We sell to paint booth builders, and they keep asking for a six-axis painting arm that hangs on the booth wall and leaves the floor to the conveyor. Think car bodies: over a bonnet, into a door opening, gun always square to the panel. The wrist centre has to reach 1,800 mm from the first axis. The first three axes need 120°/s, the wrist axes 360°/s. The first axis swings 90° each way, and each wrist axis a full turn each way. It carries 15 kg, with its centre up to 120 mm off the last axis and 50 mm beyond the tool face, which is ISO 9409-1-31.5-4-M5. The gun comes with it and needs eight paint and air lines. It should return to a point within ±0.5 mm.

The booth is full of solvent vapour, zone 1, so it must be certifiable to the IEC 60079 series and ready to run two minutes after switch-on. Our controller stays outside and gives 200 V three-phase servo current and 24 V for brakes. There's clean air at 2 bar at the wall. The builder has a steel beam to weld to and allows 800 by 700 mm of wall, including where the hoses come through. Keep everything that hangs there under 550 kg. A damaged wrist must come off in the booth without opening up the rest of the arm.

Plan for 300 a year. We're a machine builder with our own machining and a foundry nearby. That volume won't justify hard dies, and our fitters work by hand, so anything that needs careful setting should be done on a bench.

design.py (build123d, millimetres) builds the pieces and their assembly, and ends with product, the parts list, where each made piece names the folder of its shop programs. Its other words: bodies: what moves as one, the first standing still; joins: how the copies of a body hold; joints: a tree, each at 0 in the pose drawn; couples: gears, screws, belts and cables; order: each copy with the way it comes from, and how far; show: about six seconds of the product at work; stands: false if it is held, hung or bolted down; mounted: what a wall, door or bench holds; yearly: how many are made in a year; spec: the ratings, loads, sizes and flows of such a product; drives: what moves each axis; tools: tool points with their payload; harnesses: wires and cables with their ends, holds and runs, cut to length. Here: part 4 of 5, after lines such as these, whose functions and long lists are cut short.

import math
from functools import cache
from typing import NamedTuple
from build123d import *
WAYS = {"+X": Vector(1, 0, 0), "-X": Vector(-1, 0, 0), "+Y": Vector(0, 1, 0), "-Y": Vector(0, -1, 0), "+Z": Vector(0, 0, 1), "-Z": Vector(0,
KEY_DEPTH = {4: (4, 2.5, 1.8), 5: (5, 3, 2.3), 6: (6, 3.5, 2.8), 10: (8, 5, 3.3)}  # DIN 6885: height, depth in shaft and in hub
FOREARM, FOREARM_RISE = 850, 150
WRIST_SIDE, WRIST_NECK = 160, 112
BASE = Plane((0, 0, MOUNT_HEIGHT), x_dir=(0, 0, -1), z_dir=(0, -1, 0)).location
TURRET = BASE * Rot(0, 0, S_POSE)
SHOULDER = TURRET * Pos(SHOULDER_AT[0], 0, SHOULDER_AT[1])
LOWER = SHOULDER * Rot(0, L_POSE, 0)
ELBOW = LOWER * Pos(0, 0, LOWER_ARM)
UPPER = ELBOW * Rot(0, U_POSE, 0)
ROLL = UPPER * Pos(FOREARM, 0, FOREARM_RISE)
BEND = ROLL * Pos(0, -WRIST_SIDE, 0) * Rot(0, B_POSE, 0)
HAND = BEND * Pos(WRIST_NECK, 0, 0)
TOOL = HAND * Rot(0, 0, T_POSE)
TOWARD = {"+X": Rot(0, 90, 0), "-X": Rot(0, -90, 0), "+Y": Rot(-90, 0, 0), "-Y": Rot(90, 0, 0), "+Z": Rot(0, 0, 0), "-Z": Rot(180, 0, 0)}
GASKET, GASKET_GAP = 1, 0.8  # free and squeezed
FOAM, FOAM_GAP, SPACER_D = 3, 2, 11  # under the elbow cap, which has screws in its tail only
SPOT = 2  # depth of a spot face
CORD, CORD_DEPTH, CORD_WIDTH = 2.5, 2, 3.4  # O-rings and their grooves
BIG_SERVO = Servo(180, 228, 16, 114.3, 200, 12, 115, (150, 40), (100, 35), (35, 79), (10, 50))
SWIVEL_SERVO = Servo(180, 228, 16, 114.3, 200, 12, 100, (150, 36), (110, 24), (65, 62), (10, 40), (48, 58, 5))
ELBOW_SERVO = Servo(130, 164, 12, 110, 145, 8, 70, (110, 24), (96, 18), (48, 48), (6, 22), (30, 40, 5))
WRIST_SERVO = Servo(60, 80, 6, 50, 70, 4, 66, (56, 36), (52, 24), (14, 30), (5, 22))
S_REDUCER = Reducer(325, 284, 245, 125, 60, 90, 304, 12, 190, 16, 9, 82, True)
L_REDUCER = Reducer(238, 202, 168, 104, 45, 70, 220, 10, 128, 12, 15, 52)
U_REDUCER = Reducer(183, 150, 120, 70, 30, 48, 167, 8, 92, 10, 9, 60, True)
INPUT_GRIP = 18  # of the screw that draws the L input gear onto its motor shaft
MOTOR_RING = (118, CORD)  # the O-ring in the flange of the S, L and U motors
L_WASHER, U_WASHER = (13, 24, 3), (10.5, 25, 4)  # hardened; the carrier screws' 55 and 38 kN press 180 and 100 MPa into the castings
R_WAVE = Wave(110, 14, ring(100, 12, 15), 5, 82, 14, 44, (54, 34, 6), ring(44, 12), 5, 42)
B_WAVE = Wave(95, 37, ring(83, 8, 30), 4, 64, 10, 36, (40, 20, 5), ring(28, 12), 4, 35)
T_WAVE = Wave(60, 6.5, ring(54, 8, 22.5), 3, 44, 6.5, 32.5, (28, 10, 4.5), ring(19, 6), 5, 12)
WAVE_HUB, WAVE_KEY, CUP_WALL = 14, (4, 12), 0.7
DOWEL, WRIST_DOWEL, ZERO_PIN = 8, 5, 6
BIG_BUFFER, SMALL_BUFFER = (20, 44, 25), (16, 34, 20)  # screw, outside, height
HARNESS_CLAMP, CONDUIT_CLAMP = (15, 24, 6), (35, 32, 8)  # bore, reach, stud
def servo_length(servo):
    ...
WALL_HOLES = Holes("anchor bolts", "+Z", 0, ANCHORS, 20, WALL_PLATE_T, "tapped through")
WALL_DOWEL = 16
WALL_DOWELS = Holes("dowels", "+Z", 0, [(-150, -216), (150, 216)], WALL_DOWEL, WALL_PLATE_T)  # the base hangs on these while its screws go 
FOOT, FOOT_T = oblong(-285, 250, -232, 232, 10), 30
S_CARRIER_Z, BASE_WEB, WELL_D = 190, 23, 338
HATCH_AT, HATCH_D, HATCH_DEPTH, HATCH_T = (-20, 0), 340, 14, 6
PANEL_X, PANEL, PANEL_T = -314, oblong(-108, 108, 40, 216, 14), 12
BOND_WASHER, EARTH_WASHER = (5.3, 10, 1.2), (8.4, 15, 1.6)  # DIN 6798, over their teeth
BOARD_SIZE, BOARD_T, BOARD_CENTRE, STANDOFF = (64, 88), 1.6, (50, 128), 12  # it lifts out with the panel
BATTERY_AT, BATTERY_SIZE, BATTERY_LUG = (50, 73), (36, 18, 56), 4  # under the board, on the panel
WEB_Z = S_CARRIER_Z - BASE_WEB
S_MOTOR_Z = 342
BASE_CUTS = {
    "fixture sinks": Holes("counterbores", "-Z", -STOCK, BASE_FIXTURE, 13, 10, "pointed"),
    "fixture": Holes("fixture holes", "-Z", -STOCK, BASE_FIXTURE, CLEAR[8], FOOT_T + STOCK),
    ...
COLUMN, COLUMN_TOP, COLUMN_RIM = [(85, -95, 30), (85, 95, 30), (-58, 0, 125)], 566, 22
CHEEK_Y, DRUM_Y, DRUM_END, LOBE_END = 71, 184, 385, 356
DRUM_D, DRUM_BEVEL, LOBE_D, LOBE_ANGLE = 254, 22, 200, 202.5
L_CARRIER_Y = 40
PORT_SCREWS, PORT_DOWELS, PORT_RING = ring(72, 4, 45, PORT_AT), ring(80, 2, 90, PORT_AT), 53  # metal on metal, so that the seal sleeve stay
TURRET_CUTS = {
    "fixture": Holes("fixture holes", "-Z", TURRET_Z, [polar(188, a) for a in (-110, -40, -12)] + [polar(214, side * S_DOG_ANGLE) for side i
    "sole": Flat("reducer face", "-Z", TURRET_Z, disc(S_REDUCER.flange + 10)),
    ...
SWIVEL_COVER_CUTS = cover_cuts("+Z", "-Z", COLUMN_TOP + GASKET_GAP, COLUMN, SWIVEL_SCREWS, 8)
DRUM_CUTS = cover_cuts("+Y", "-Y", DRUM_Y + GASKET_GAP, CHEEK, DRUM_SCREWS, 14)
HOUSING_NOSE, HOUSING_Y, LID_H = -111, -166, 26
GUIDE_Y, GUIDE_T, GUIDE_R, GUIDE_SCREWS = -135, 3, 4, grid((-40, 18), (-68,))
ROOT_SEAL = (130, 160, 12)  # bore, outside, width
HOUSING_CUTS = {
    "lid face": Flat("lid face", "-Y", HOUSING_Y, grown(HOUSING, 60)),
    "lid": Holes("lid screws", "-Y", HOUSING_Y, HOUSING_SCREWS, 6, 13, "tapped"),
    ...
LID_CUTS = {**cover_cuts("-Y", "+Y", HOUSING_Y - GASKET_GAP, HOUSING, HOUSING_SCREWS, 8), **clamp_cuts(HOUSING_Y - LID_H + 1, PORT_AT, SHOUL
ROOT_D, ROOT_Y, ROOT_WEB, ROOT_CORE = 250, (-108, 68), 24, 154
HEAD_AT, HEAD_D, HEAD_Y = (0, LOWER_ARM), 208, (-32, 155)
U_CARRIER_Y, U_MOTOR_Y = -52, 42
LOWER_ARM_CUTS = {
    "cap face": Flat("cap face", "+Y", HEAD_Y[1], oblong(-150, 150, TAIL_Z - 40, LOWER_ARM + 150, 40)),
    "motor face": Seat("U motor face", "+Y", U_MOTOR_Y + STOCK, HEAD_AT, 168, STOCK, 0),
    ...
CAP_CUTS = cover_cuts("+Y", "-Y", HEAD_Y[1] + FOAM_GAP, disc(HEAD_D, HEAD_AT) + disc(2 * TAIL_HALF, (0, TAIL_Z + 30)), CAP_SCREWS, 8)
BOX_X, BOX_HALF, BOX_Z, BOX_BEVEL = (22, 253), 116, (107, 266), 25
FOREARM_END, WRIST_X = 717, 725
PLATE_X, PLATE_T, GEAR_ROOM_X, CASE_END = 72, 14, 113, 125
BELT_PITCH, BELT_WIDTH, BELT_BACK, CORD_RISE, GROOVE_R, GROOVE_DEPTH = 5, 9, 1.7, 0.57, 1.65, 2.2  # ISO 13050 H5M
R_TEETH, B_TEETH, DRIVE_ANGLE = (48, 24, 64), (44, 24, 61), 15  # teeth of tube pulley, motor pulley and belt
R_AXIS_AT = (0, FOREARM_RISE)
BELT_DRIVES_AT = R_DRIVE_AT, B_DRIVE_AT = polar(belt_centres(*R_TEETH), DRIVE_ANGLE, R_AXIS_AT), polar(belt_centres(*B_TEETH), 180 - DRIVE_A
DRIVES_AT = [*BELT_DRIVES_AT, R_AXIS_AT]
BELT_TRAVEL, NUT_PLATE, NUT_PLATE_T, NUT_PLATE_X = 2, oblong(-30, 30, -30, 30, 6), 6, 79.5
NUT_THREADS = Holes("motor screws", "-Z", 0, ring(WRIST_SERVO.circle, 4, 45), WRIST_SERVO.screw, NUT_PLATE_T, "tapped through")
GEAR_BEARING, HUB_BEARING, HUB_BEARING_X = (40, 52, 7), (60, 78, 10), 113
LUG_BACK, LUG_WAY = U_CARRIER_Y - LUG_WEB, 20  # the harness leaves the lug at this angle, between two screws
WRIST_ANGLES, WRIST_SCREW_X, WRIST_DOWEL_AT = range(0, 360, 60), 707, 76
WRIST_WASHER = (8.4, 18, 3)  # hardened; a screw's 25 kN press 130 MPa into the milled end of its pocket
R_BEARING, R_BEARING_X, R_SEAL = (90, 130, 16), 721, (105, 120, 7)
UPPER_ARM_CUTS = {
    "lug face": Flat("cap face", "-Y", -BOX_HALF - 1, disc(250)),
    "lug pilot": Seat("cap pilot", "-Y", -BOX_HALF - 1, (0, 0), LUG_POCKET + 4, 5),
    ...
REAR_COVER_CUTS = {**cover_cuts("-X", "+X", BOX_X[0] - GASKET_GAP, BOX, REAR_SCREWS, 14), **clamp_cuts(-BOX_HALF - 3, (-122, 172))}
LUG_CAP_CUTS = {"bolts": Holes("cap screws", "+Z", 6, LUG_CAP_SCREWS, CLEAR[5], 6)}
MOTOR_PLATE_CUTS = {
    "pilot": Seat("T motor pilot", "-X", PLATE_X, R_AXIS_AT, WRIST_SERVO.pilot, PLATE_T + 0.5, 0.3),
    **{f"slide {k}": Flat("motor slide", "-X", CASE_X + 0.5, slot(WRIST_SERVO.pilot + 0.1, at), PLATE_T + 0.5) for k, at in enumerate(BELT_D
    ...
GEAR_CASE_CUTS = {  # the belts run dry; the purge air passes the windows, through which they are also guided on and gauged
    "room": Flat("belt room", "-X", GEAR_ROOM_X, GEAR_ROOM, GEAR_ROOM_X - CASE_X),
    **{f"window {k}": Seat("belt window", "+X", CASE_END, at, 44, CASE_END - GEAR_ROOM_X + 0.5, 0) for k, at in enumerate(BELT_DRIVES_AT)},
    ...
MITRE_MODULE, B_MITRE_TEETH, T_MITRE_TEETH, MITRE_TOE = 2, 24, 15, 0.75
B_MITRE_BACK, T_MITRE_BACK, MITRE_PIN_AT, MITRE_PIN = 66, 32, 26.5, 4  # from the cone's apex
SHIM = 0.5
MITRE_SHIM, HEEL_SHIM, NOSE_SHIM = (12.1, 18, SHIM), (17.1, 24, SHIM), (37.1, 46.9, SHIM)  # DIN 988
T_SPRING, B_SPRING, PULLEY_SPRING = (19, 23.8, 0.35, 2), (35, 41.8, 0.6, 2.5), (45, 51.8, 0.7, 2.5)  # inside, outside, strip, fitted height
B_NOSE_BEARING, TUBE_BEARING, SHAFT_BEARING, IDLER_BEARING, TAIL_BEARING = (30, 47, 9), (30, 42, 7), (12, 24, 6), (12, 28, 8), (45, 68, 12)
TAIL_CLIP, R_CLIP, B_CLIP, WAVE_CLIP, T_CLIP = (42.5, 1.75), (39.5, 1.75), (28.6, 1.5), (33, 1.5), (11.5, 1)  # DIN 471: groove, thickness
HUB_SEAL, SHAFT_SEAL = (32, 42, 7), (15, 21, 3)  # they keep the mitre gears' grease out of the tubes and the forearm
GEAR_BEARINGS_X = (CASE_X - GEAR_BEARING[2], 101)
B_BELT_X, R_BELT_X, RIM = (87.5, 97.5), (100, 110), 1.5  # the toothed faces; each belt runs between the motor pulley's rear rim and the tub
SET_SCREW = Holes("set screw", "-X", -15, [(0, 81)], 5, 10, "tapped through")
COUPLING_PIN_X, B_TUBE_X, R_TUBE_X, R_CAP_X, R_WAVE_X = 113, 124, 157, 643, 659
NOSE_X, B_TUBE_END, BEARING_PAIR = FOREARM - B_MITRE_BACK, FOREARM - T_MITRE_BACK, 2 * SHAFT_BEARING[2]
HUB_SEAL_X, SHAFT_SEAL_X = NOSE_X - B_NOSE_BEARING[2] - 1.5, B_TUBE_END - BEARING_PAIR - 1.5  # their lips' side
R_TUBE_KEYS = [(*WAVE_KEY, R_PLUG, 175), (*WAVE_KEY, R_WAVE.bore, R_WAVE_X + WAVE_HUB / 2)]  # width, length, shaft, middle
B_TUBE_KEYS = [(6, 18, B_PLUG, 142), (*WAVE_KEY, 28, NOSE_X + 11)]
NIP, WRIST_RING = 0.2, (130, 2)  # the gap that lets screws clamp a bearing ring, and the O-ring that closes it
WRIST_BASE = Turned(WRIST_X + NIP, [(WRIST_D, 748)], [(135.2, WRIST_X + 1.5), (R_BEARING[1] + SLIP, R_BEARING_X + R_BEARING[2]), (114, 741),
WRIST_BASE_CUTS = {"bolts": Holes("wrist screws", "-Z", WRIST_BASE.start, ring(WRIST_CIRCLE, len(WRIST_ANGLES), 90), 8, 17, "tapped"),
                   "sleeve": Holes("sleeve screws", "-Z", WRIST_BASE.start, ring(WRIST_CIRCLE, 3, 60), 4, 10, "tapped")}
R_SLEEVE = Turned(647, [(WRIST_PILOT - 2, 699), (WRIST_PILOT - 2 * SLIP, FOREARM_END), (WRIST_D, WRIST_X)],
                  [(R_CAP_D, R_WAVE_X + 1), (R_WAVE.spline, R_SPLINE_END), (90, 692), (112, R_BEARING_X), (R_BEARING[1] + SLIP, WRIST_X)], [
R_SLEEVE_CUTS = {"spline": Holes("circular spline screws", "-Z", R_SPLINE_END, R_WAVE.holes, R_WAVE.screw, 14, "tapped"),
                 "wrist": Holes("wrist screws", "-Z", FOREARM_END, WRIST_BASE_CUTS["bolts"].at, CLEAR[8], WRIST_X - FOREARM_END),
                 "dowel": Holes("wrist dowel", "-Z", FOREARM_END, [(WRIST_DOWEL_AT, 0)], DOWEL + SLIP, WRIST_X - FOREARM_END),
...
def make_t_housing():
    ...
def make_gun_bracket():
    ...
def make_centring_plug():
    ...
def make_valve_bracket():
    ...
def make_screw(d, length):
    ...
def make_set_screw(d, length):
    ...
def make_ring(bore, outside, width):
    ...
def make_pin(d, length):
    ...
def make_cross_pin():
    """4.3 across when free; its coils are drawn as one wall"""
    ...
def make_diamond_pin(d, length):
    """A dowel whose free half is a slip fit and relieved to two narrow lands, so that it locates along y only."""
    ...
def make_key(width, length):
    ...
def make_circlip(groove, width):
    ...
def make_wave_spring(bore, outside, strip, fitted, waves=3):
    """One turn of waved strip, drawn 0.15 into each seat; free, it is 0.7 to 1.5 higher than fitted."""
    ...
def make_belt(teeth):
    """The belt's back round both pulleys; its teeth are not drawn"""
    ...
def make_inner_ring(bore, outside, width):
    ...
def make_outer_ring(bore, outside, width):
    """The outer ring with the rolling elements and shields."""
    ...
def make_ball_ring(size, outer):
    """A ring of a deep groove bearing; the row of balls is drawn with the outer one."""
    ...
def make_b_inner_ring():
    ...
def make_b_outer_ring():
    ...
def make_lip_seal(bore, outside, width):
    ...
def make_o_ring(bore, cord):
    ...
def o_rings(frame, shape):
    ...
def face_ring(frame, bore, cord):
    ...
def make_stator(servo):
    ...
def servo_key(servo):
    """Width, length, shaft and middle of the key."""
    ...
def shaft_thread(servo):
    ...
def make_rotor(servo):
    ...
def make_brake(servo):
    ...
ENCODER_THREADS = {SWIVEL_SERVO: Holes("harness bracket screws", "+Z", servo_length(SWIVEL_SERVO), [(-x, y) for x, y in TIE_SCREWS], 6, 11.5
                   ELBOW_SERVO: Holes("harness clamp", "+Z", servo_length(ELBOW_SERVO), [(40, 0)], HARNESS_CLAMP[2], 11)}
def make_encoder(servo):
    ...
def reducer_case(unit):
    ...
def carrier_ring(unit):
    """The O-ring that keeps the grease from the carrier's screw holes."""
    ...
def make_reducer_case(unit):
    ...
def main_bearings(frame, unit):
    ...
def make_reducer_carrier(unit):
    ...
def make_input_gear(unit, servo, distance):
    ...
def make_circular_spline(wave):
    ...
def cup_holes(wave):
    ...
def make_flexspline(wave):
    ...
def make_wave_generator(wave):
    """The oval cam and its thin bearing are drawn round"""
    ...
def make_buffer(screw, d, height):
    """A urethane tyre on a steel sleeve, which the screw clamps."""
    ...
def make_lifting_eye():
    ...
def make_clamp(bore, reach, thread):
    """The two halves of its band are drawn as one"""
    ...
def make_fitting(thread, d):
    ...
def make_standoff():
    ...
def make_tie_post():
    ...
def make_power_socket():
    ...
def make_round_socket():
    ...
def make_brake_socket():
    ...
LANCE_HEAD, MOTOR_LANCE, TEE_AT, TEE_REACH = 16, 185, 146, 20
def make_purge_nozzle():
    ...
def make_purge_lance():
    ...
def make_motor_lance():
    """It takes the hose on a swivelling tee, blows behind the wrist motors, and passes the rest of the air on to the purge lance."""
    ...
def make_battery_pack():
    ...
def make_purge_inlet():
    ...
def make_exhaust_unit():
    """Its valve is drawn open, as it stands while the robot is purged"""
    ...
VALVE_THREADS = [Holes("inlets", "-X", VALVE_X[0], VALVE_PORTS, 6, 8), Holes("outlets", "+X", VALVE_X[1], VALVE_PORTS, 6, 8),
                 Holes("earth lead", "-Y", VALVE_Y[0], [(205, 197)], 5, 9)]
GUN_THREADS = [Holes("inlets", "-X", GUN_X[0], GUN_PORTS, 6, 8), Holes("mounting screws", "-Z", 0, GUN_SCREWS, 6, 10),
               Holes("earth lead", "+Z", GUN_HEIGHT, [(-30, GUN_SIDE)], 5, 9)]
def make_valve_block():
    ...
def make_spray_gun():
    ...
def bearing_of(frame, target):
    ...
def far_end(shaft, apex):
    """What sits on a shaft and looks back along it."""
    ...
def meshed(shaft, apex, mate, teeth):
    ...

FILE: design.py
S_AXIS = Pos(0, 0, S_CARRIER_Z)
L_AXIS, U_AXIS = Pos(0, L_CARRIER_Y, 0) * TOWARD["+Y"], Pos(0, U_CARRIER_Y, 0) * TOWARD["+Y"]
S_MOTOR = TURRET * Pos(0, 0, S_MOTOR_Z) * Rot(0, 0, 180)
L_MOTOR = SHOULDER * Pos(0, DRUM_Y, 0) * TOWARD["+Y"] * Rot(0, 0, -LOBE_ANGLE)
U_MOTOR = ELBOW * Pos(0, U_MOTOR_Y, 0) * TOWARD["+Y"] * Rot(0, 0, 90)
BIG_MOTORS = [S_MOTOR, L_MOTOR, U_MOTOR]
TIE_BRACKETS = [BASE * Pos(0, 0, WEB_Z) * TOWARD["-Z"], TURRET * Pos(0, 0, S_MOTOR_Z + servo_length(SWIVEL_SERVO))]
WRIST_MOTORS = [UPPER * Pos(PLATE_X, *at) * TOWARD["-X"] for at in DRIVES_AT]
R_LINE, R_DRIVE, B_DRIVE = (UPPER * Pos(0, *at) * TOWARD["+X"] for at in (R_AXIS_AT, R_DRIVE_AT, B_DRIVE_AT))
SPINDLE = BEND * Pos(0, WRIST_SIDE, 0) * TOWARD["-Y"]
NECK = BEND * TOWARD["+X"]
IDLER = meshed(NECK, WRIST_NECK, TOOL, T_MITRE_TEETH)
CROSS = meshed(SPINDLE, WRIST_SIDE, IDLER, T_MITRE_TEETH)
T_LINE = meshed(R_LINE, FOREARM, CROSS, T_MITRE_TEETH)
B_LINE = meshed(R_LINE, FOREARM, SPINDLE, B_MITRE_TEETH)
R_BELT_AT, B_BELT_AT = (R_LINE * Pos(0, 0, (sum(span) - BELT_WIDTH) / 2) * Rot(0, 0, bearing_of(R_LINE, motor)) for span, motor in ((R_BELT_X, R_DRIVE), (B_BELT_X, B_DRIVE)))
NUT_PLATES = [motor * Pos(0, 0, NUT_PLATE_X) for motor in (R_DRIVE, B_DRIVE)]
T_MITRES = [far_end(T_LINE, FOREARM), CROSS, far_end(CROSS, WRIST_SIDE), IDLER, far_end(IDLER, WRIST_NECK), TOOL]
WRIST_ROTORS = [far_end(line, PLATE_X) for line in (R_DRIVE, B_DRIVE, T_LINE)]
B_SEAT = ROLL * TOWARD["-Y"]
WAVES = {"R": (R_WAVE, R_WAVE_X, R_LINE, R_LINE), "B": (B_WAVE, B_WAVE_Y, B_SEAT, SPINDLE), "T": (T_WAVE, T_MITRE_BACK, HAND, TOOL)}  # set, station, fixed and driven frame
SPLINES, CUPS = ({axis: row[k] * Pos(0, 0, row[1]) for axis, row in WAVES.items()} for k in (2, 3))
SHAFT_BEARINGS = [line * Pos(0, 0, z) for line, z in ((B_LINE, B_TUBE_END - BEARING_PAIR), (B_LINE, B_TUBE_END - SHAFT_BEARING[2]), (SPINDLE, T_MITRE_BACK),
                                                      (SPINDLE, CROSS_SPAN[1]), (B_LINE, B_TUBE_X))]
BALL_BEARINGS = {"Gear": (GEAR_BEARING, R_LINE, *GEAR_BEARINGS_X), "Hub": (HUB_BEARING, R_LINE, HUB_BEARING_X), "Tube": (TUBE_BEARING, R_LINE, R_TUBE_X),
                 "Tail": (TAIL_BEARING, R_LINE, R_CAP_X), "Nose": (B_NOSE_BEARING, R_LINE, NOSE_X - B_NOSE_BEARING[2]), "Tip": (TIP_BEARING, SPINDLE, B_NOSE[0]),
                 "Heel": (HEEL_BEARING, SPINDLE, B_NOSE[1] - HEEL_BEARING[2]), "Input": (INPUT_BEARING, HAND, INPUT_BEARING_Z), "Pilot": (PILOT_BEARING, HAND, T_CUP_END)}
IDLER_BEARINGS = [NECK * Pos(0, 0, z) for z in (T_MITRE_BACK, WRIST_NECK - T_MITRE_BACK - IDLER_BEARING[2])]
CORNERS = [BEND * B_CORNER * Pos(0, 0, SLOPE_FACE), HAND * T_CORNER * Pos(0, 0, CORNER_FACE)]
LUG_CAP_AT = UPPER * Pos(0, -BOX_HALF - 1, 0) * TOWARD["-Y"]
HATCH_PLATE_AT = BASE * Pos(0, 0, HATCH_DEPTH - GASKET_GAP - HATCH_T)
PANEL_AT = BASE * level("X", PANEL_X - GASKET_GAP - PANEL_T).location
BOARD_AT = PANEL_AT * Pos(*BOARD_CENTRE, PANEL_T + STANDOFF)
BATTERY = PANEL_AT * Pos(0, 0, PANEL_T)
GUN_AT = TOOL * Pos(0, 0, FLANGE_Z + GUN_BAR_T) * GUN_ON_BAR


def on(frame, cut, rise=0):
    return [frame * place for place in places(cut, rise)]


def sealing(frame, way, face, free=GASKET, gap=GASKET_GAP):
    """A gasket squeezed against a face."""
    return frame * Pos(WAYS[way] * gap / 2) * level(way, face).location * Pos(0, 0, -free / 2)


def keyed(frame, width, length, shaft, middle):
    return frame * Pos(shaft / 2 - KEY_DEPTH[width][1], 0, middle) * make_key(width, length)


def ball_rings(name, outer):
    size, frame, *stations = BALL_BEARINGS[name]
    return [frame * Pos(0, 0, z) * make_ball_ring(size, outer) for z in stations]


def second_pin(pair):
    """The diamond pin of a pair of dowels, with its relief toward the round one."""
    return pair[1] * Rot(0, 0, bearing_of(pair[1], pair[0]))


def flange_of(unit):
    return unit.flange_to - unit.flange_from


HARNESS_CLAMPS = [*on(U_MOTOR, ENCODER_THREADS[ELBOW_SERVO]), on(UPPER, UPPER_ARM_CUTS["harness"])[0] * Rot(0, 0, LUG_WAY)]
BUFFERS = on(BASE, BASE_CUTS["buffer"]) + on(TURRET, TURRET_CUTS["buffer"]) + on(LOWER, LOWER_ARM_CUTS["buffer"])
GREASE_PORTS = [*on(BASE, BASE_CUTS["plug"], -1), *on(LOWER, LOWER_ARM_CUTS["vent"], -3), *on(UPPER, UPPER_ARM_CUTS["vent"], -3),
                *(on(TURRET, TURRET_CUTS[name], -3)[0] for name in ("s fill", "s vent", "l fill")), *on(LOWER, LOWER_ARM_CUTS["u fill"], -3),
                *on(ROLL, R_HOUSING_CUTS["plug"], -0.5), *on(BEND, B_HOUSING_CUTS["plug"], -0.5)]
BONDS = on(PANEL_AT, PANEL_CUTS["bond"]) + on(BASE, BASE_CUTS["bond"]) + on(UPPER, VALVE_THREADS[2]) + on(GUN_AT, GUN_THREADS[2])
BRAKE_SOCKET, SIGNAL_SOCKET = on(PANEL_AT, PANEL_CUTS["round"])
(INLET,), (EXHAUST,), (LANCE,) = on(PANEL_AT, PANEL_CUTS["purge"]), on(BASE, BASE_CUTS["exhaust"]), on(UPPER, MOTOR_PLATE_CUTS["lance"])
CLAMPS = [place * Rot(0, 0, angle) for frame, cuts, angle in ((BASE, BASE_CUTS, 90), (TURRET, LID_CUTS, 50), (LOWER, LOWER_ARM_CUTS, 135), (UPPER, REAR_COVER_CUTS, 60), (UPPER, UPPER_ARM_CUTS, -24))
          for place in on(frame, cuts["clamp"])]
NOZZLES = on(TURRET, TURRET_CUTS["nozzle"]) + on(LOWER, LOWER_ARM_CUTS["nozzle"])
CARRIER_WEBS = [(BASE, BASE_CUTS), (LOWER, LOWER_ARM_CUTS), (UPPER, UPPER_ARM_CUTS)]
CASE_PINS, PLATE_PINS = on(UPPER, UPPER_ARM_CUTS["plate dowels"], -12), on(UPPER, GEAR_CASE_CUTS["dowels"], -6)
PORT_PINS, SPINDLE_PINS = on(TURRET, TURRET_CUTS["port dowels"], -12), on(SPINDLE, B_SPINDLE_CUTS["dowels"], -6)
DIAMOND_PINS = [on(frame, cuts["dowel"], -10)[0] for frame, cuts in CARRIER_WEBS] + [second_pin(CASE_PINS), second_pin(PORT_PINS)]
DOWELS = CASE_PINS[:1] + PORT_PINS[:1] + on(UPPER, UPPER_ARM_CUTS["wrist dowel"], -13)
WRIST_DOWELS = SPINDLE_PINS[:1] + on(BEND, B_HOUSING_CUTS["neck dowel"], -6) + on(TOOL, TOOL_FLANGE_CUTS["dowels"], -7) + PLATE_PINS[:1]
FITTINGS = on(UPPER, VALVE_THREADS[0]) + on(UPPER, VALVE_THREADS[1]) + on(GUN_AT, GUN_THREADS[0])
SET_SCREWS = on(R_DRIVE, SET_SCREW) + on(B_DRIVE, SET_SCREW)
# Screws are class 12.9, set with thread locker; threads that run through a wall are sealed with it.
SCREWS = {  # size, length, the body that they belong to, and where their heads bear
    "Anchor screw": (20, 55, "base", on(BASE, WALL_HOLES, FOOT_T - SPOT + 3)),
    "Hatch screw": (6, 16, "base", on(BASE, BASE_CUTS["hatch screws"], GASKET_GAP + HATCH_T)),
    "Panel screw": (6, 20, "base", on(BASE, BASE_CUTS["panel screws"], GASKET_GAP + PANEL_T)),
    "Socket screw": (4, 10, "base", on(PANEL_AT, PANEL_CUTS["power"], 5)),
    "Battery screw": (4, 10, "base", on(PANEL_AT, PANEL_CUTS["battery"], BATTERY_LUG)),
    "Base bracket screw": (6, 14, "base", on(BASE, BASE_CUTS["bracket"], GUIDE_T)),
    "Motor bracket screw": (6, 14, "turret", on(S_MOTOR, ENCODER_THREADS[SWIVEL_SERVO], GUIDE_T)),
    "Cable bracket screw": (6, 14, "turret", on(TURRET, HOUSING_CUTS["bracket"], GUIDE_T)),
    "Earth screw": (8, 12, "base", on(BASE, BASE_CUTS["earth"], EARTH_WASHER[2])),
    **{f"{name} bond screw": (5, 8, body, [place * Pos(0, 0, BOND_WASHER[2])])
       for name, body, place in zip(("Panel", "Base", "Valve", "Gun"), ("base", "base", "upper arm", "tool"), BONDS)},
    "S stop screw": (BIG_BUFFER[0], 55, "base", [BUFFERS[0] * Pos(0, 0, BIG_BUFFER[2])]),
    "L stop screw": (BIG_BUFFER[0], 55, "turret", [BUFFERS[1] * Pos(0, 0, BIG_BUFFER[2])]),
    "U stop screw": (SMALL_BUFFER[0], 45, "lower arm", [BUFFERS[2] * Pos(0, 0, SMALL_BUFFER[2])]),
    "Blanking screw": (8, 12, "turret", on(TURRET, TURRET_CUTS["studs"])),
    "L input screw": (8, 30, "L rotor", on(L_MOTOR, shaft_thread(BIG_SERVO), INPUT_GRIP)),
    "Sleeve screw": (5, 16, "turret", on(TURRET, HOUSING_CUTS["sleeve bolts"])),
    "Board screw": (3, 8, "base", on(PANEL_AT, PANEL_CUTS["posts"], STANDOFF + BOARD_T)),
    "S carrier screw": (16, 45, "base", on(BASE, BASE_CUTS["bolts"])),
    "S case screw": (12, 50, "turret", on(TURRET, TURRET_CUTS["s case"], flange_of(S_REDUCER))),
    "L case screw": (10, 40, "turret", on(TURRET, TURRET_CUTS["l case"], flange_of(L_REDUCER))),
    "S motor screw": (12, 35, "turret", on(TURRET, TURRET_CUTS["s motor"], SWIVEL_SERVO.flange)),
    "L motor screw": (12, 35, "turret", on(TURRET, TURRET_CUTS["l motor"], BIG_SERVO.flange)),
    "Swivel cover screw": (6, 20, "turret", on(TURRET, SWIVEL_COVER_CUTS["spots"], -2 * SPOT)),
    "Drum screw": (6, 25, "turret", on(TURRET, DRUM_CUTS["spots"], -2 * SPOT)),
    "Housing screw": (8, 25, "turret", on(TURRET, HOUSING_CUTS["bolts"])),
    "Lid screw": (6, 20, "turret", on(TURRET, LID_CUTS["spots"], -2 * SPOT)),
    "L carrier screw": (12, 50, "lower arm", on(LOWER, LOWER_ARM_CUTS["bolts"], L_WASHER[2])),
    "U case screw": (8, 35, "lower arm", on(LOWER, LOWER_ARM_CUTS["u case"], flange_of(U_REDUCER))),
    "U motor screw": (8, 25, "lower arm", on(LOWER, LOWER_ARM_CUTS["motor"], ELBOW_SERVO.flange)),
    "Elbow cap screw": (6, 20, "lower arm", on(LOWER, CAP_CUTS["spots"], -2 * SPOT)),
    "U carrier screw": (10, 40, "upper arm", on(UPPER, UPPER_ARM_CUTS["bolts"], U_WASHER[2])),
    "Lug cap screw": (5, 16, "upper arm", on(LUG_CAP_AT, LUG_CAP_CUTS["bolts"])),
    "Wrist screw": (8, 35, "upper arm", on(R_LINE, WRIST_BASE_CUTS["bolts"], WRIST_BASE.start - WRIST_SCREW_X + WRIST_WASHER[2])),
    "Motor plate screw": (6, 65, "upper arm", on(UPPER, MOTOR_PLATE_CUTS["bolts"])),
    "Gear case screw": (5, 25, "upper arm", on(UPPER, MOTOR_PLATE_CUTS["case"])),
    "Wrist motor screw": (4, 14, "upper arm", on(UPPER, MOTOR_PLATE_CUTS["motor"], WRIST_SERVO.flange)),
    "Belt motor screw": (4, 18, "upper arm", [head for nut in NUT_PLATES for head in on(nut, NUT_THREADS, NUT_PLATE_X - PLATE_X + WRIST_SERVO.flange)]),
    "R sleeve screw": (4, 12, "upper arm", on(R_LINE, R_SLEEVE_CUTS["bolts"])),
    "R spline screw": (R_WAVE.screw, 45, "upper arm", on(R_LINE, R_CAP_HOLES, RETAINER_T)),
    "T spline screw": (T_WAVE.screw, 20, "bend", on(HAND, T_PLATE_CUTS["bolts"])),
    "R cup screw": (R_WAVE.boss_screw, 16, "roll", on(CUPS["R"], cup_holes(R_WAVE))),
    "B cup screw": (B_WAVE.boss_screw, 12, "bend", on(CUPS["B"], cup_holes(B_WAVE))),
    "T cup screw": (T_WAVE.boss_screw, 20, "tool", on(CUPS["T"], cup_holes(T_WAVE))),
    "Rear cover screw": (6, 25, "upper arm", on(UPPER, REAR_COVER_CUTS["spots"], -2 * SPOT)),
    "Bracket screw": (6, 18, "upper arm", on(UPPER, UPPER_ARM_CUTS["bracket"], BRACKET_T + VALVE_FOOT)),
    "R hub screw": (5, 20, "roll", on(ROLL, R_HOUSING_CUTS["hub"], 10.2)),
    "B bearing screw": (4, 60, "roll", on(ROLL, R_HOUSING_CUTS["ring"], B_WAVE.width + B_BEARING[2] - 4.4)),
    "Spindle screw": (4, 18, "bend", on(SPINDLE, B_SPINDLE_CUTS["bolts"])),
    "B housing screw": (6, 30, "bend", on(SPINDLE, B_SPINDLE_CUTS["housing"], 20)),
    "Neck screw": (6, 30, "bend", on(BEND, B_HOUSING_CUTS["neck"], 19)),
    "Flange cap screw": (4, 25, "bend", on(HAND, FLANGE_CAP_CUTS["bolts"])),
    "B corner screw": (4, 12, "bend", on(CORNERS[0], KNUCKLE_COVER_CUTS["bolts"])),
    "T corner screw": (4, 12, "bend", on(CORNERS[1], CORNER_COVER_CUTS["bolts"])),
    "Tool screw": (5, 16, "tool", on(TOOL, TOOL_FLANGE_CUTS["tool"], GUN_BAR_T)),
    "Gun screw": (6, 16, "tool", on(GUN_AT, GUN_THREADS[1], GUN_BAR_T))}


def screws(name):
    size, length, _, heads = SCREWS[name]
    return [place * make_screw(size, length) for place in heads]


if __name__ == "__main__":
    t_mitre, harness_bracket, nut_plate = make_t_mitre_gear(), make_harness_bracket(), make_nut_plate()
    assembly = Compound(children=[
        BASE * make_base(),  # Base-1
        BASE * make_wall_plate(),  # Wall plate-1
        *[place * make_pin(WALL_DOWEL, 40) for place in on(BASE, WALL_DOWELS, -WALL_DOWELS.depth)],  # Wall dowel
        *[place * make_ring(21, 33, 3) for place in on(BASE, WALL_HOLES, FOOT_T - SPOT)],  # Anchor washer
        HATCH_PLATE_AT * make_hatch_plate(),  # Hatch plate-1
        sealing(BASE, "-Z", HATCH_DEPTH) * make_hatch_gasket(),  # Hatch gasket-1
        PANEL_AT * make_connector_panel(),  # Connector panel-1
        sealing(BASE, "-X", PANEL_X) * make_panel_gasket(),  # Panel gasket-1
        BASE * make_s_cable_tube(),  # S cable tube-1
        *[place * harness_bracket for place in TIE_BRACKETS],  # Harness bracket
        BATTERY * make_battery_pack(),  # Battery pack-1
        PANEL_AT * make_power_socket(),  # Power socket-1
        BRAKE_SOCKET * make_brake_socket(),  # Brake socket-1
        SIGNAL_SOCKET * make_round_socket(),  # Round socket-1
        EXHAUST * make_exhaust_unit(),  # Exhaust unit-1
        INLET * make_purge_inlet(),  # Purge inlet-1
        *[place * make_purge_nozzle() for place in NOZZLES],  # Purge nozzle
        LANCE * make_purge_lance(),  # Purge lance-1
        LANCE * Pos(0, 0, LANCE_HEAD) * make_motor_lance(),  # Motor lance-1
        *[place * make_ring(*BOND_WASHER) for place in BONDS],  # Small lock washer
        *[place * make_ring(*EARTH_WASHER) for place in on(BASE, BASE_CUTS["earth"])],  # Large lock washer

        BOARD_AT * make_encoder_board(),  # Encoder board-1
        *[place * make_standoff() for place in on(PANEL_AT, PANEL_CUTS["posts"])],  # Standoff
        TURRET * make_turret(),  # Turret-1
        *[place * make_lifting_eye() for place in on(TURRET, TURRET_CUTS["eye"])],  # Lifting eye
        TURRET * make_swivel_cover(),  # Swivel cover-1
        sealing(TURRET, "+Z", COLUMN_TOP) * make_swivel_gasket(),  # Swivel gasket-1
        TURRET * make_shoulder_drum(),  # Shoulder drum-1
        sealing(TURRET, "+Y", DRUM_Y) * make_drum_gasket(),  # Drum gasket-1
        TURRET * make_cable_housing(),  # Cable housing-1
        face_ring(on(TURRET, HOUSING_CUTS["ring"], -CORD_DEPTH)[0], PORT_RING, CORD),  # Port O-ring-1
        TURRET * make_housing_lid(),  # Housing lid-1
        sealing(TURRET, "-Y", HOUSING_Y) * make_lid_gasket(),  # Lid gasket-1
        SHOULDER * TOWARD["+Y"] * make_seal_sleeve(),  # Seal sleeve-1
        SHOULDER * make_cable_bracket(),  # Cable bracket-1
        LOWER * make_lower_arm(),  # Lower arm-1
        LOWER * Pos(0, ROOT_Y[0] + 1 + ROOT_SEAL[2], 0) * TOWARD["-Y"] * make_lip_seal(*ROOT_SEAL),  # Root seal-1
        LOWER * make_elbow_cap(),  # Elbow cap-1
        sealing(LOWER, "+Y", HEAD_Y[1], FOAM, FOAM_GAP) * make_cap_gasket(),  # Cap gasket-1
        *[place * make_ring(6.4, SPACER_D, FOAM_GAP) for place in on(LOWER, LOWER_ARM_CUTS["cap"])],  # Cap spacer
        UPPER * make_upper_arm(),  # Upper arm-1
        UPPER * make_rear_cover(),  # Rear cover-1
        sealing(UPPER, "-X", BOX_X[0]) * make_rear_gasket(),  # Rear gasket-1
        UPPER * TOWARD["+Y"] * make_u_cable_tube(),  # U cable tube-1
        LUG_CAP_AT * make_lug_cap(),  # Lug cap-1
        UPPER * make_motor_plate(),  # Motor plate-1
        UPPER * make_gear_case(),  # Gear case-1
        *[place * make_tie_post() for place in on(UPPER, MOTOR_PLATE_CUTS["post"])],  # Tie post
        TURRET * S_AXIS * make_reducer_case(S_REDUCER),  # S reducer case-1
        *main_bearings(TURRET * S_AXIS, S_REDUCER),  # S main bearing
        BASE * S_AXIS * make_reducer_carrier(S_REDUCER),  # S reducer carrier-1
        S_MOTOR * make_input_gear(S_REDUCER, SWIVEL_SERVO, S_MOTOR_Z - S_CARRIER_Z),  # S reducer input-1
        SHOULDER * L_AXIS * make_reducer_case(L_REDUCER),  # L reducer case-1
        *main_bearings(SHOULDER * L_AXIS, L_REDUCER),  # L main bearing
        LOWER * L_AXIS * make_reducer_carrier(L_REDUCER),  # L reducer carrier-1
        L_MOTOR * make_input_gear(L_REDUCER, BIG_SERVO, DRUM_Y - L_CARRIER_Y),  # L reducer input-1
        ELBOW * U_AXIS * make_reducer_case(U_REDUCER),  # U reducer case-1
        *main_bearings(ELBOW * U_AXIS, U_REDUCER),  # U main bearing
        UPPER * U_AXIS * make_reducer_carrier(U_REDUCER),  # U reducer carrier-1
        U_MOTOR * make_input_gear(U_REDUCER, ELBOW_SERVO, U_MOTOR_Y - U_CARRIER_Y),  # U reducer input-1
        *o_rings(TURRET * S_AXIS, reducer_case(S_REDUCER)),  # S case O-ring
        *o_rings(SHOULDER * L_AXIS, reducer_case(L_REDUCER)),  # L case O-ring
        *o_rings(ELBOW * U_AXIS, reducer_case(U_REDUCER)),  # U case O-ring
        face_ring(BASE * S_AXIS, *carrier_ring(S_REDUCER)),  # Swivel carrier O-ring-1
        face_ring(LOWER * L_AXIS, *carrier_ring(L_REDUCER)),  # Main carrier O-ring-1
        face_ring(UPPER * U_AXIS, *carrier_ring(U_REDUCER)),  # Elbow carrier O-ring-1
        *[face_ring(place, *MOTOR_RING) for place in BIG_MOTORS],  # Motor O-ring
        *[place * make_ring(*L_WASHER) for place in on(LOWER, LOWER_ARM_CUTS["bolts"])],  # L carrier washer
        *[place * make_ring(*U_WASHER) for place in on(UPPER, UPPER_ARM_CUTS["bolts"])],  # U carrier washer
        S_MOTOR * make_stator(SWIVEL_SERVO),  # Swivel stator-1
        S_MOTOR * make_rotor(SWIVEL_SERVO),  # Swivel rotor-1
        S_MOTOR * make_brake(SWIVEL_SERVO),  # Swivel brake-1
        S_MOTOR * make_encoder(SWIVEL_SERVO),  # Swivel encoder-1
        keyed(S_MOTOR, *servo_key(SWIVEL_SERVO)),  # Swivel key-1
        L_MOTOR * make_stator(BIG_SERVO),  # Main stator-1
        L_MOTOR * make_rotor(BIG_SERVO),  # Main rotor-1
        L_MOTOR * make_brake(BIG_SERVO),  # Main brake-1
        L_MOTOR * make_encoder(BIG_SERVO),  # Main encoder-1
        keyed(L_MOTOR, *servo_key(BIG_SERVO)),  # Main key-1
        U_MOTOR * make_stator(ELBOW_SERVO),  # Elbow stator-1
        U_MOTOR * make_rotor(ELBOW_SERVO),  # Elbow rotor-1
        U_MOTOR * make_brake(ELBOW_SERVO),  # Elbow brake-1
        U_MOTOR * make_encoder(ELBOW_SERVO),  # Elbow encoder-1
        keyed(U_MOTOR, *servo_key(ELBOW_SERVO)),  # Elbow key-1
        S_MOTOR * Pos(0, 0, -SWIVEL_SERVO.shaft[1]) * make_lip_seal(*SWIVEL_SERVO.seal),  # S tube seal-1
        U_MOTOR * Pos(0, 0, -ELBOW_SERVO.shaft[1]) * make_lip_seal(*ELBOW_SERVO.seal),  # U tube seal-1
        *[place * make_stator(WRIST_SERVO) for place in WRIST_MOTORS],  # Wrist stator
        *[place * make_rotor(WRIST_SERVO) for place in WRIST_ROTORS],  # Wrist rotor
        *[place * make_brake(WRIST_SERVO) for place in WRIST_MOTORS],  # Wrist brake
        *[place * make_encoder(WRIST_SERVO) for place in WRIST_MOTORS],  # Wrist encoder
        *[keyed(place, *servo_key(WRIST_SERVO)) for place in WRIST_ROTORS],  # Wrist key
        SPLINES["R"] * make_circular_spline(R_WAVE),  # R circular spline-1
        CUPS["R"] * make_flexspline(R_WAVE),  # R flexspline-1
        CUPS["R"] * make_wave_generator(R_WAVE),  # R wave generator-1
        SPLINES["B"] * make_circular_spline(B_WAVE),  # B circular spline-1
        CUPS["B"] * make_flexspline(B_WAVE),  # B flexspline-1
        CUPS["B"] * make_wave_generator(B_WAVE),  # B wave generator-1
        SPLINES["T"] * make_circular_spline(T_WAVE),  # T circular spline-1
        CUPS["T"] * make_flexspline(T_WAVE),  # T flexspline-1
        CUPS["T"] * make_wave_generator(T_WAVE),  # T wave generator-1
        R_DRIVE * make_r_motor_pulley(),  # R motor pulley-1
        B_DRIVE * make_b_motor_pulley(),  # B motor pulley-1
        *[place * make_set_screw(5, 8) for place in SET_SCREWS],  # Set screw
        R_LINE * make_r_pulley(),  # R pulley-1
        B_LINE * make_b_pulley(),  # B pulley-1
        R_BELT_AT * make_belt(R_TEETH),  # R belt-1
        B_BELT_AT * make_belt(B_TEETH),  # B belt-1
        *[place * nut_plate for place in NUT_PLATES],  # Nut plate
        R_LINE * Pos(0, 0, GEAR_BEARINGS_X[1] + GEAR_BEARING[2]) * make_wave_spring(*PULLEY_SPRING),  # Pulley wave spring-1
        R_LINE * Pos(0, 0, R_TUBE_X + TUBE_BEARING[2]) * make_wave_spring(*B_SPRING),  # B wave spring-1
        B_LINE * Pos(0, 0, B_TUBE_X + SHAFT_BEARING[2]) * make_wave_spring(*T_SPRING),  # T wave spring-1
        *[place * Pos(0, 0, T_MITRE_BACK - SHIM) * make_ring(*MITRE_SHIM) for place in T_MITRES],  # Mitre shim
        SPINDLE * Pos(0, 0, B_NOSE[1]) * make_ring(*HEEL_SHIM),  # Heel shim-1
        R_LINE * Pos(0, 0, NOSE_X - B_NOSE_BEARING[2] - SHIM) * make_ring(*NOSE_SHIM),  # Nose shim-1
        R_LINE * Pos(0, 0, R_CAP_X - RETAINER_T) * make_tail_retainer(),  # Tail retainer-1
        R_LINE * Pos(0, 0, R_CAP_X + TAIL_BEARING[2] + TAIL_CLIP[1]) * make_circlip(*TAIL_CLIP),  # Tail circlip-1
        CUPS["R"] * Pos(0, 0, WAVE_HUB + R_CLIP[1]) * make_circlip(*R_CLIP),  # R circlip-1
        B_LINE * Pos(0, 0, R_TUBE_X) * make_circlip(*B_CLIP),  # B circlip-1
        CUPS["B"] * Pos(0, 0, WAVE_HUB + WAVE_CLIP[1]) * make_circlip(*WAVE_CLIP),  # B input circlip-1
        CUPS["T"] * Pos(0, 0, WAVE_HUB + T_CLIP[1]) * make_circlip(*T_CLIP),  # T circlip-1
        R_LINE * make_r_tube(),  # R tube-1
        B_LINE * make_b_tube(),  # B tube-1
        T_LINE * make_t_shaft(),  # T shaft-1
        T_LINE * make_t_coupling(),  # T coupling-1
        keyed(B_LINE, *B_TUBE_KEYS[0]),  # Short key-1
        *[keyed(place, *key) for place, key in zip((R_LINE, R_LINE, SPINDLE, TOOL, B_LINE), (*R_TUBE_KEYS, B_INPUT_KEY, T_INPUT_KEY, B_TUBE_KEYS[1]))],  # Small key
        *ball_rings("Gear", outer=False),  # Gear bearing inner
        *ball_rings("Gear", outer=True),  # Gear bearing outer
        *ball_rings("Hub", outer=False),  # Hub bearing inner
        *ball_rings("Hub", outer=True),  # Hub bearing outer
        *ball_rings("Tube", outer=False),  # Tube bearing inner
        *ball_rings("Tube", outer=True),  # Tube bearing outer
        *ball_rings("Tail", outer=False),  # Tail bearing inner
        *ball_rings("Tail", outer=True),  # Tail bearing outer
        *ball_rings("Nose", outer=False),  # Nose bearing inner
        *ball_rings("Nose", outer=True),  # Nose bearing outer
        *ball_rings("Tip", outer=False),  # Tip bearing inner
        *ball_rings("Tip", outer=True),  # Tip bearing outer
        *ball_rings("Heel", outer=False),  # Heel bearing inner
        *ball_rings("Heel", outer=True),  # Heel bearing outer
        *ball_rings("Input", outer=False),  # Input bearing inner
        *ball_rings("Input", outer=True),  # Input bearing outer
        *ball_rings("Pilot", outer=False),  # Pilot bearing inner
        *ball_rings("Pilot", outer=True),  # Pilot bearing outer
        R_LINE * make_r_reducer_sleeve(),  # R reducer sleeve-1
        *o_rings(R_LINE, R_SLEEVE),  # R sleeve O-ring
        R_LINE * make_r_input_cap(),  # R input cap-1
        *o_rings(R_LINE, R_CAP),  # R cap O-ring
        R_LINE * make_r_hub(),  # R hub-1
        far_end(R_LINE, HUB_SEAL_X) * make_lip_seal(*HUB_SEAL),  # Hub seal-1
        far_end(B_LINE, SHAFT_SEAL_X) * make_lip_seal(*SHAFT_SEAL),  # Shaft seal-1
        R_LINE * make_wrist_base(),  # Wrist base-1
        R_LINE * Pos(0, 0, (WRIST_X + WRIST_BASE.inside[0][1]) / 2) * make_o_ring(*WRIST_RING),  # Wrist O-ring-1
        R_LINE * make_seal_ring(),  # Seal ring-1
        R_LINE * Pos(0, 0, R_BEARING_X) * make_inner_ring(*R_BEARING),  # R bearing inner-1
        R_LINE * Pos(0, 0, R_BEARING_X) * make_outer_ring(*R_BEARING),  # R bearing outer-1
        R_LINE * Pos(0, 0, WRIST_BASE.inside[-2][1]) * make_lip_seal(*R_SEAL),  # R seal-1
        ROLL * make_r_housing(),  # R housing-1
        B_SEAT * Pos(0, 0, B_BEARING_Y) * make_b_outer_ring(),  # B bearing outer-1
        SPINDLE * Pos(0, 0, B_BEARING_Y) * make_b_inner_ring(),  # B bearing inner-1
        B_SEAT * Pos(0, 0, -DOME_END - 8) * make_lip_seal(*B_SEAL),  # B seal-1
        SPINDLE * make_b_spindle(),  # B spindle-1
        far_end(B_LINE, FOREARM) * make_b_mitre_gear(),  # B mitre gear-1
        SPINDLE * make_b_input_gear(),  # B input gear-1
        *[place * t_mitre for place in T_MITRES],  # T mitre gear
        *[place * Pos(-11, 0, MITRE_PIN_AT) * TOWARD["+X"] * make_cross_pin() for place in T_MITRES],  # Cross pin
        T_LINE * Pos(0, -11, COUPLING_PIN_X) * TOWARD["+Y"] * make_cross_pin(),  # Cross pin-7
        *[place * make_ball_ring(SHAFT_BEARING, False) for place in SHAFT_BEARINGS],  # Shaft bearing inner
        *[place * make_ball_ring(SHAFT_BEARING, True) for place in SHAFT_BEARINGS],  # Shaft bearing outer
        CROSS * make_cross_shaft(),  # Cross shaft-1
        BEND * make_b_housing(),  # B housing-1
        NECK * make_idler_sleeve(),  # Idler sleeve-1
        IDLER * make_idler_shaft(),  # Idler shaft-1
        *[place * make_inner_ring(*IDLER_BEARING) for place in IDLER_BEARINGS],  # Idler bearing inner
        *[place * make_outer_ring(*IDLER_BEARING) for place in IDLER_BEARINGS],  # Idler bearing outer
        HAND * make_t_housing(),  # T housing-1
        HAND * make_flange_cap(),  # Flange cap-1
        HAND * make_t_reducer_sleeve(),  # T reducer sleeve-1
        HAND * make_t_input_plate(),  # T input plate-1
        TOOL * make_t_input_shaft(),  # T input shaft-1
        TOOL * make_t_hub(),  # T hub-1
        HAND * Pos(0, 0, FLANGE_BEARING_Z) * make_inner_ring(*FLANGE_BEARING),  # Flange bearing inner-1
        HAND * Pos(0, 0, FLANGE_BEARING_Z) * make_outer_ring(*FLANGE_BEARING),  # Flange bearing outer-1
        HAND * Pos(0, 0, CAP_FACE + 0.5) * make_lip_seal(*FLANGE_SEAL),  # T seal-1
        TOOL * make_tool_flange(),  # Tool flange-1
        CORNERS[0] * make_knuckle_cover(),  # Knuckle cover-1
        face_ring(CORNERS[0] * Pos(0, 0, -CORD_DEPTH), KNUCKLE_RING, CORD),  # Knuckle O-ring-1
        CORNERS[1] * make_corner_cover(),  # Corner cover-1
        *o_rings(CORNERS[1], CORNER_COVER),  # Corner O-ring
        *o_rings(NECK, IDLER_SLEEVE),  # Neck O-ring
        o_rings(HAND, T_SLEEVE)[0],  # T sleeve O-ring-1
        o_rings(HAND, T_SLEEVE)[1],  # Flange O-ring-1
        TOOL * Pos(0, 0, FLANGE_Z) * make_gun_bracket(),  # Gun bracket-1
        TOOL * Pos(0, 0, FLANGE_Z) * make_centring_plug(),  # Centring plug-1
        GUN_AT * make_spray_gun(),  # Spray gun-1
        UPPER * make_valve_bracket(),  # Valve bracket-1
        UPPER * make_valve_block(),  # Valve block-1
        *[place * make_fitting(6, 13) for place in FITTINGS],  # Hose fitting
        *[place * make_clamp(*HARNESS_CLAMP) for place in HARNESS_CLAMPS],  # Harness clamp
        *[place * make_clamp(*CONDUIT_CLAMP) for place in CLAMPS],  # Conduit clamp
        *[place * make_buffer(*BIG_BUFFER) for place in BUFFERS[:2]],  # Stop buffer
        BUFFERS[2] * make_buffer(*SMALL_BUFFER),  # Elbow buffer-1
        *[place * make_set_screw(10, 10) for place in GREASE_PORTS],  # Grease plug
        *[place * make_pin(DOWEL, 20) for place in DOWELS],  # Dowel
        *[place * make_diamond_pin(DOWEL, 20) for place in DIAMOND_PINS],  # Diamond pin
        *[second_pin(pair) * make_diamond_pin(WRIST_DOWEL, 12) for pair in (PLATE_PINS, SPINDLE_PINS)],  # Small diamond pin
        *[place * make_ring(*WRIST_WASHER) for place in on(R_LINE, WRIST_BASE_CUTS["bolts"], WRIST_BASE.start - WRIST_SCREW_X)],  # Wrist washer
        *[place * make_pin(WRIST_DOWEL, 12) for place in WRIST_DOWELS],  # Wrist dowel
        *screws("Anchor screw"),  # Anchor screw
        *screws("Hatch screw"),  # Hatch screw
        *screws("Panel screw"),  # Panel screw
        *screws("Socket screw"),  # Socket screw
        *screws("Battery screw"),  # Battery screw
        *screws("Base bracket screw"),  # Base bracket screw
        *screws("Motor bracket screw"),  # Motor bracket screw
        *screws("Cable bracket screw"),  # Cable bracket screw
        *screws("Belt motor screw"),  # Belt motor screw
        *screws("Earth screw"),  # Earth screw
        *screws("Panel bond screw"),  # Panel bond screw
        *screws("Base bond screw"),  # Base bond screw
        *screws("S stop screw"),  # S stop screw
        *screws("L stop screw"),  # L stop screw
        *screws("U stop screw"),  # U stop screw
        *screws("L input screw"),  # L input screw
        *screws("Sleeve screw"),  # Sleeve screw
        *screws("Board screw"),  # Board screw
        *screws("S carrier screw"),  # S carrier screw
        *screws("S case screw"),  # S case screw
        *screws("L case screw"),  # L case screw
        *screws("S motor screw"),  # S motor screw
        *screws("L motor screw"),  # L motor screw
        *screws("Swivel cover screw"),  # Swivel cover screw
        *screws("Drum screw"),  # Drum screw
        *screws("Housing screw"),  # Housing screw
        *screws("Lid screw"),  # Lid screw
        *screws("L carrier screw"),  # L carrier screw
        *screws("U case screw"),  # U case screw
        *screws("U motor screw"),  # U motor screw
        *screws("Elbow cap screw"),  # Elbow cap screw
        *screws("U carrier screw"),  # U carrier screw
        *screws("Lug cap screw"),  # Lug cap screw
        *screws("Wrist screw"),  # Wrist screw
        *screws("Motor plate screw"),  # Motor plate screw
        *screws("Gear case screw"),  # Gear case screw
        *screws("R sleeve screw"),  # R sleeve screw
        *screws("R spline screw"),  # R spline screw
        *screws("T spline screw"),  # T spline screw
        *screws("R cup screw"),  # R cup screw
        *screws("B cup screw"),  # B cup screw
        *screws("T cup screw"),  # T cup screw
        *screws("Valve bond screw"),  # Valve bond screw
        *screws("Gun bond screw"),  # Gun bond screw
        *screws("Blanking screw"),  # Blanking screw
        *screws("Wrist motor screw"),  # Wrist motor screw
        *screws("Rear cover screw"),  # Rear cover screw
        *screws("Bracket screw"),  # Bracket screw
        *screws("R hub screw"),  # R hub screw
        *screws("B bearing screw"),  # B bearing screw
        *screws("Spindle screw"),  # Spindle screw
        *screws("B housing screw"),  # B housing screw
        *screws("Neck screw"),  # Neck screw
        *screws("Flange cap screw"),  # Flange cap screw
        *screws("B corner screw"),  # B corner screw
        *screws("T corner screw"),  # T corner screw
        *screws("Tool screw"),  # Tool screw
        *screws("Gun screw"),  # Gun screw
    ])

# ---------------------------------------------------------------- parts list
BLUE, IRON, CAST_ALLOY, WROUGHT_ALLOY = "#0a62c9 paint", "ductile iron", "aluminium A356", "aluminium 6061-T6"  # A356 comes from the foundry in T6
MADE = [(IRON, BLUE, "Base, Turret"),
        (CAST_ALLOY, BLUE, "Swivel cover, Shoulder drum, Cable housing, Housing lid, Lower arm, Elbow cap, Upper arm, Rear cover, R housing, B housing, T housing"),
        (WROUGHT_ALLOY, BLUE, "Lug cap, Wrist base, R reducer sleeve, Corner cover, Knuckle cover"),
        (WROUGHT_ALLOY, "aluminium", "Motor plate, Gear case, R input cap, T reducer sleeve, T input plate"),
        ("mild steel S235", "#a9b4a6 paint", "Wall plate"),
        ("mild steel S235", "zinc steel", "Hatch plate, Connector panel, Nut plate"),
        ("stainless steel 304", "stainless steel", "Gun bracket, Centring plug, Valve bracket, Cable bracket, Tail retainer, Harness bracket"),
        ("rubber FKM", "black rubber", "Hatch gasket, Panel gasket, Swivel gasket, Drum gasket, Lid gasket, Rear gasket"),
        ("foam", "black rubber", "Cap gasket"),  # closed-cell FKM sponge
        ("case-hardening steel 16MnCr5", "steel", "B mitre gear, B input gear, T mitre gear"),
        ("alloy steel 42CrMo4", "steel", "R tube, B tube, T shaft, Cross shaft, Idler shaft, T input shaft, B spindle, T hub"),
        ("alloy steel 42CrMo4", "nickel", "Tool flange"),
        ("steel C45", "steel", "Seal sleeve, Seal ring, R hub, T coupling, Idler sleeve"),
        ("steel C45", "blackened steel", "R pulley, B pulley, R motor pulley, B motor pulley"),
        ("steel C45", "yellow zinc", "Flange cap"),
        ("FR4", "green plastic", "Encoder board"),
        ("steel C45", "chrome", "S cable tube, U cable tube")]
BOUGHT = {  # catalogue name: finish, and the grams of each of its parts
    "cycloidal reducer size 320, 141:1, 3136 N m, with hollow input shaft and O-ring grooves": ("steel", {"S reducer case": 13000, "S main bearing": 1800, "S reducer carrier": 24500, "S reducer input": 2700}),
    "cycloidal reducer RV-160N, 125.21:1, 1600 N m, with O-ring grooves": ("steel", {"L reducer case": 6600, "L main bearing": 900, "L reducer carrier": 12400, "L reducer input": 1300}),
    "cycloidal reducer size 60, 141:1, 600 N m, with hollow input shaft and O-ring grooves": ("steel", {"U reducer case": 2900, "U main bearing": 350, "U reducer carrier": 4100, "U reducer input": 850}),
    "AC servo motor 2.9 kW 200 V, 18.6 N m at 23.8 A, with 50 hollow shaft, sealed flange, 24 V brake of 43 N m and absolute encoder": ("black paint", {"Swivel stator": 9500, "Swivel rotor": 5800, "Swivel brake": 3300, "Swivel encoder": 500}),
    "AC servo motor 2.9 kW 200 V, 18.6 N m at 23.8 A, with sealed flange, 24 V brake of 43 N m and absolute encoder": ("black paint", {"Main stator": 10500, "Main rotor": 5000, "Main brake": 3600, "Main encoder": 400}),
    "AC servo motor 1.3 kW 200 V, 8.3 N m at 10.7 A, with 32 hollow shaft, sealed flange, 24 V brake of 20 N m and absolute encoder": ("black paint", {"Elbow stator": 3900, "Elbow rotor": 2100, "Elbow brake": 1300, "Elbow encoder": 300}),
    "AC servo motor 400 W 200 V, 1.27 N m at 2.8 A, 6000 rpm, with 24 V brake of 1.9 N m and absolute encoder": ("black paint", {"Wrist stator": 800, "Wrist rotor": 350, "Wrist brake": 470, "Wrist encoder": 80}),
    "strain wave reducer set size 32, 50:1, 140 N m mean, 281 peak, hollow": ("steel", {"R circular spline": 430, "R flexspline": 120, "R wave generator": 340}),
    "strain wave reducer set size 25, 50:1, 72 N m mean, 127 peak, hollow, long spline": ("steel", {"B circular spline": 980, "B flexspline": 65, "B wave generator": 160}),
    "strain wave reducer set size 17, 50:1, 34 N m mean, 44 peak": ("steel", {"T circular spline": 60, "T flexspline": 35, "T wave generator": 70}),
    "crossed roller bearing RB3010 30x55x10": ("steel", {"Flange bearing inner": 40, "Flange bearing outer": 80}),
    "crossed roller bearing RB9016 90x130x16": ("steel", {"R bearing inner": 250, "R bearing outer": 500}),
    "crossed roller bearing RU66 35x95x15": ("steel", {"B bearing inner": 150, "B bearing outer": 470}),
    "sealed ball bearing 6812-2RS 60x78x10": ("steel", {"Hub bearing inner": 40, "Hub bearing outer": 65}),
    "sealed ball bearing 6909-2RS 45x68x12": ("steel", {"Tail bearing inner": 45, "Tail bearing outer": 85}),
    "sealed ball bearing 6808-2RS 40x52x7": ("steel", {"Gear bearing inner": 13, "Gear bearing outer": 20}),
    "sealed ball bearing 6806-2RS 30x42x7": ("steel", {"Tube bearing inner": 10, "Tube bearing outer": 16}),
    "ball bearing 6906 30x47x9": ("steel", {"Nose bearing inner": 17, "Nose bearing outer": 33}),
    "open ball bearing 6805 25x37x7": ("steel", {"Input bearing inner": 8, "Input bearing outer": 14}),
    "open ball bearing 6903 17x30x7": ("steel", {"Heel bearing inner": 6, "Heel bearing outer": 12}),
    "open ball bearing 6803 17x26x5": ("steel", {"Tip bearing inner": 3, "Tip bearing outer": 5}),
    "shielded ball bearing 685-ZZ 5x11x5": ("steel", {"Pilot bearing inner": 0.6, "Pilot bearing outer": 1.3}),
    "circlip DIN 471 45x1.75": ("blackened steel", {"Tail circlip": 7.5}),
    "circlip DIN 471 42x1.75": ("blackened steel", {"R circlip": 7}),
    "circlip DIN 471 35x1.5": ("blackened steel", {"B input circlip": 4}),
    "circlip DIN 471 30x1.5": ("blackened steel", {"B circlip": 3}),
    "circlip DIN 471 12x1": ("blackened steel", {"T circlip": 0.5}),
    "timing belt 320-5M-9, antistatic to ISO 9563": ("black rubber", {"R belt": 12}),
    "timing belt 305-5M-9, antistatic to ISO 9563": ("black rubber", {"B belt": 11}),
    "wave spring washer for a 24 bore, 2.7 free, 60 N at 2": ("steel", {"T wave spring": 0.4}),
    "wave spring washer for a 42 bore, 3.7 free, 120 N at 2.5": ("steel", {"B wave spring": 1.9}),
    "wave spring washer for a 52 bore, 4 free, 120 N at 2.5": ("steel", {"Pulley wave spring": 2.8}),
    "shim ring DIN 988 12x18x0.5": ("steel", {"Mitre shim": 0.5}),
    "shim ring DIN 988 17x24x0.5": ("steel", {"Heel shim": 0.9}),

    "shim ring DIN 988 37x47x0.5": ("steel", {"Nose shim": 2.5}),
    "potted lithium battery pack 3.6 V 5.2 Ah, primary, Ex ib IIB T4, with protection inside: a diode for each cell, 50 mA fuse, 100 ohm 1 W": ("black plastic", {"Battery pack": 62}),
    "hardened washer 8.4x18x3": ("blackened steel", {"Wrist washer": 5}),
    "coiled spring pin ISO 8748 4x22": ("steel", {"Cross pin": 2}),
    "spacer washer 6.4x11x2": ("stainless steel", {"Cap spacer": 1}),
    "serrated lock washer DIN 6798 A5.3": ("zinc steel", {"Small lock washer": 0.3}),
    "serrated lock washer DIN 6798 A8.4": ("zinc steel", {"Large lock washer": 0.8}),
    "hardened washer 21x33x3": ("zinc steel", {"Anchor washer": 12}),
    "hardened washer DIN 6916 13x24x3": ("blackened steel", {"L carrier washer": 7}),
    "hardened washer DIN 7349 10.5x25x4": ("blackened steel", {"U carrier washer": 13}),
    "lifting eye bolt DIN 580 M16, 700 kg": ("zinc steel", {"Lifting eye": 280}),
    "modular heavy-duty feed-through socket, 500 V, 8 poles of 40 A and 16 of 16 A": ("grey paint", {"Power socket": 260}),
    "M23 feed-through socket, 17 pins": ("nickel", {"Round socket": 70}),
    "M23 feed-through socket, 12 pins, coded 80 degrees, with a Micro-Fit header behind": ("nickel", {"Brake socket": 70}),
    "purge exhaust unit M25, 19 bore: 25 mbar relief valve with flow and pressure switch, intrinsically safe": ("aluminium", {"Exhaust unit": 380}),
    "bulkhead air manifold M25, one 12/8 inlet and three 6 mm push-in outlets": ("nickel", {"Purge inlet": 120}),
    "air nozzle M6, 6 mm push-in, two side jets": ("nickel", {"Purge nozzle": 8}),
    "air lance M10, 8x1x540, with an M8 port in its head": ("aluminium", {"Purge lance": 40}),
    "air lance M8, 8x1x185, four side jets, with a swivel tee for 6 mm hose": ("aluminium", {"Motor lance": 20}),
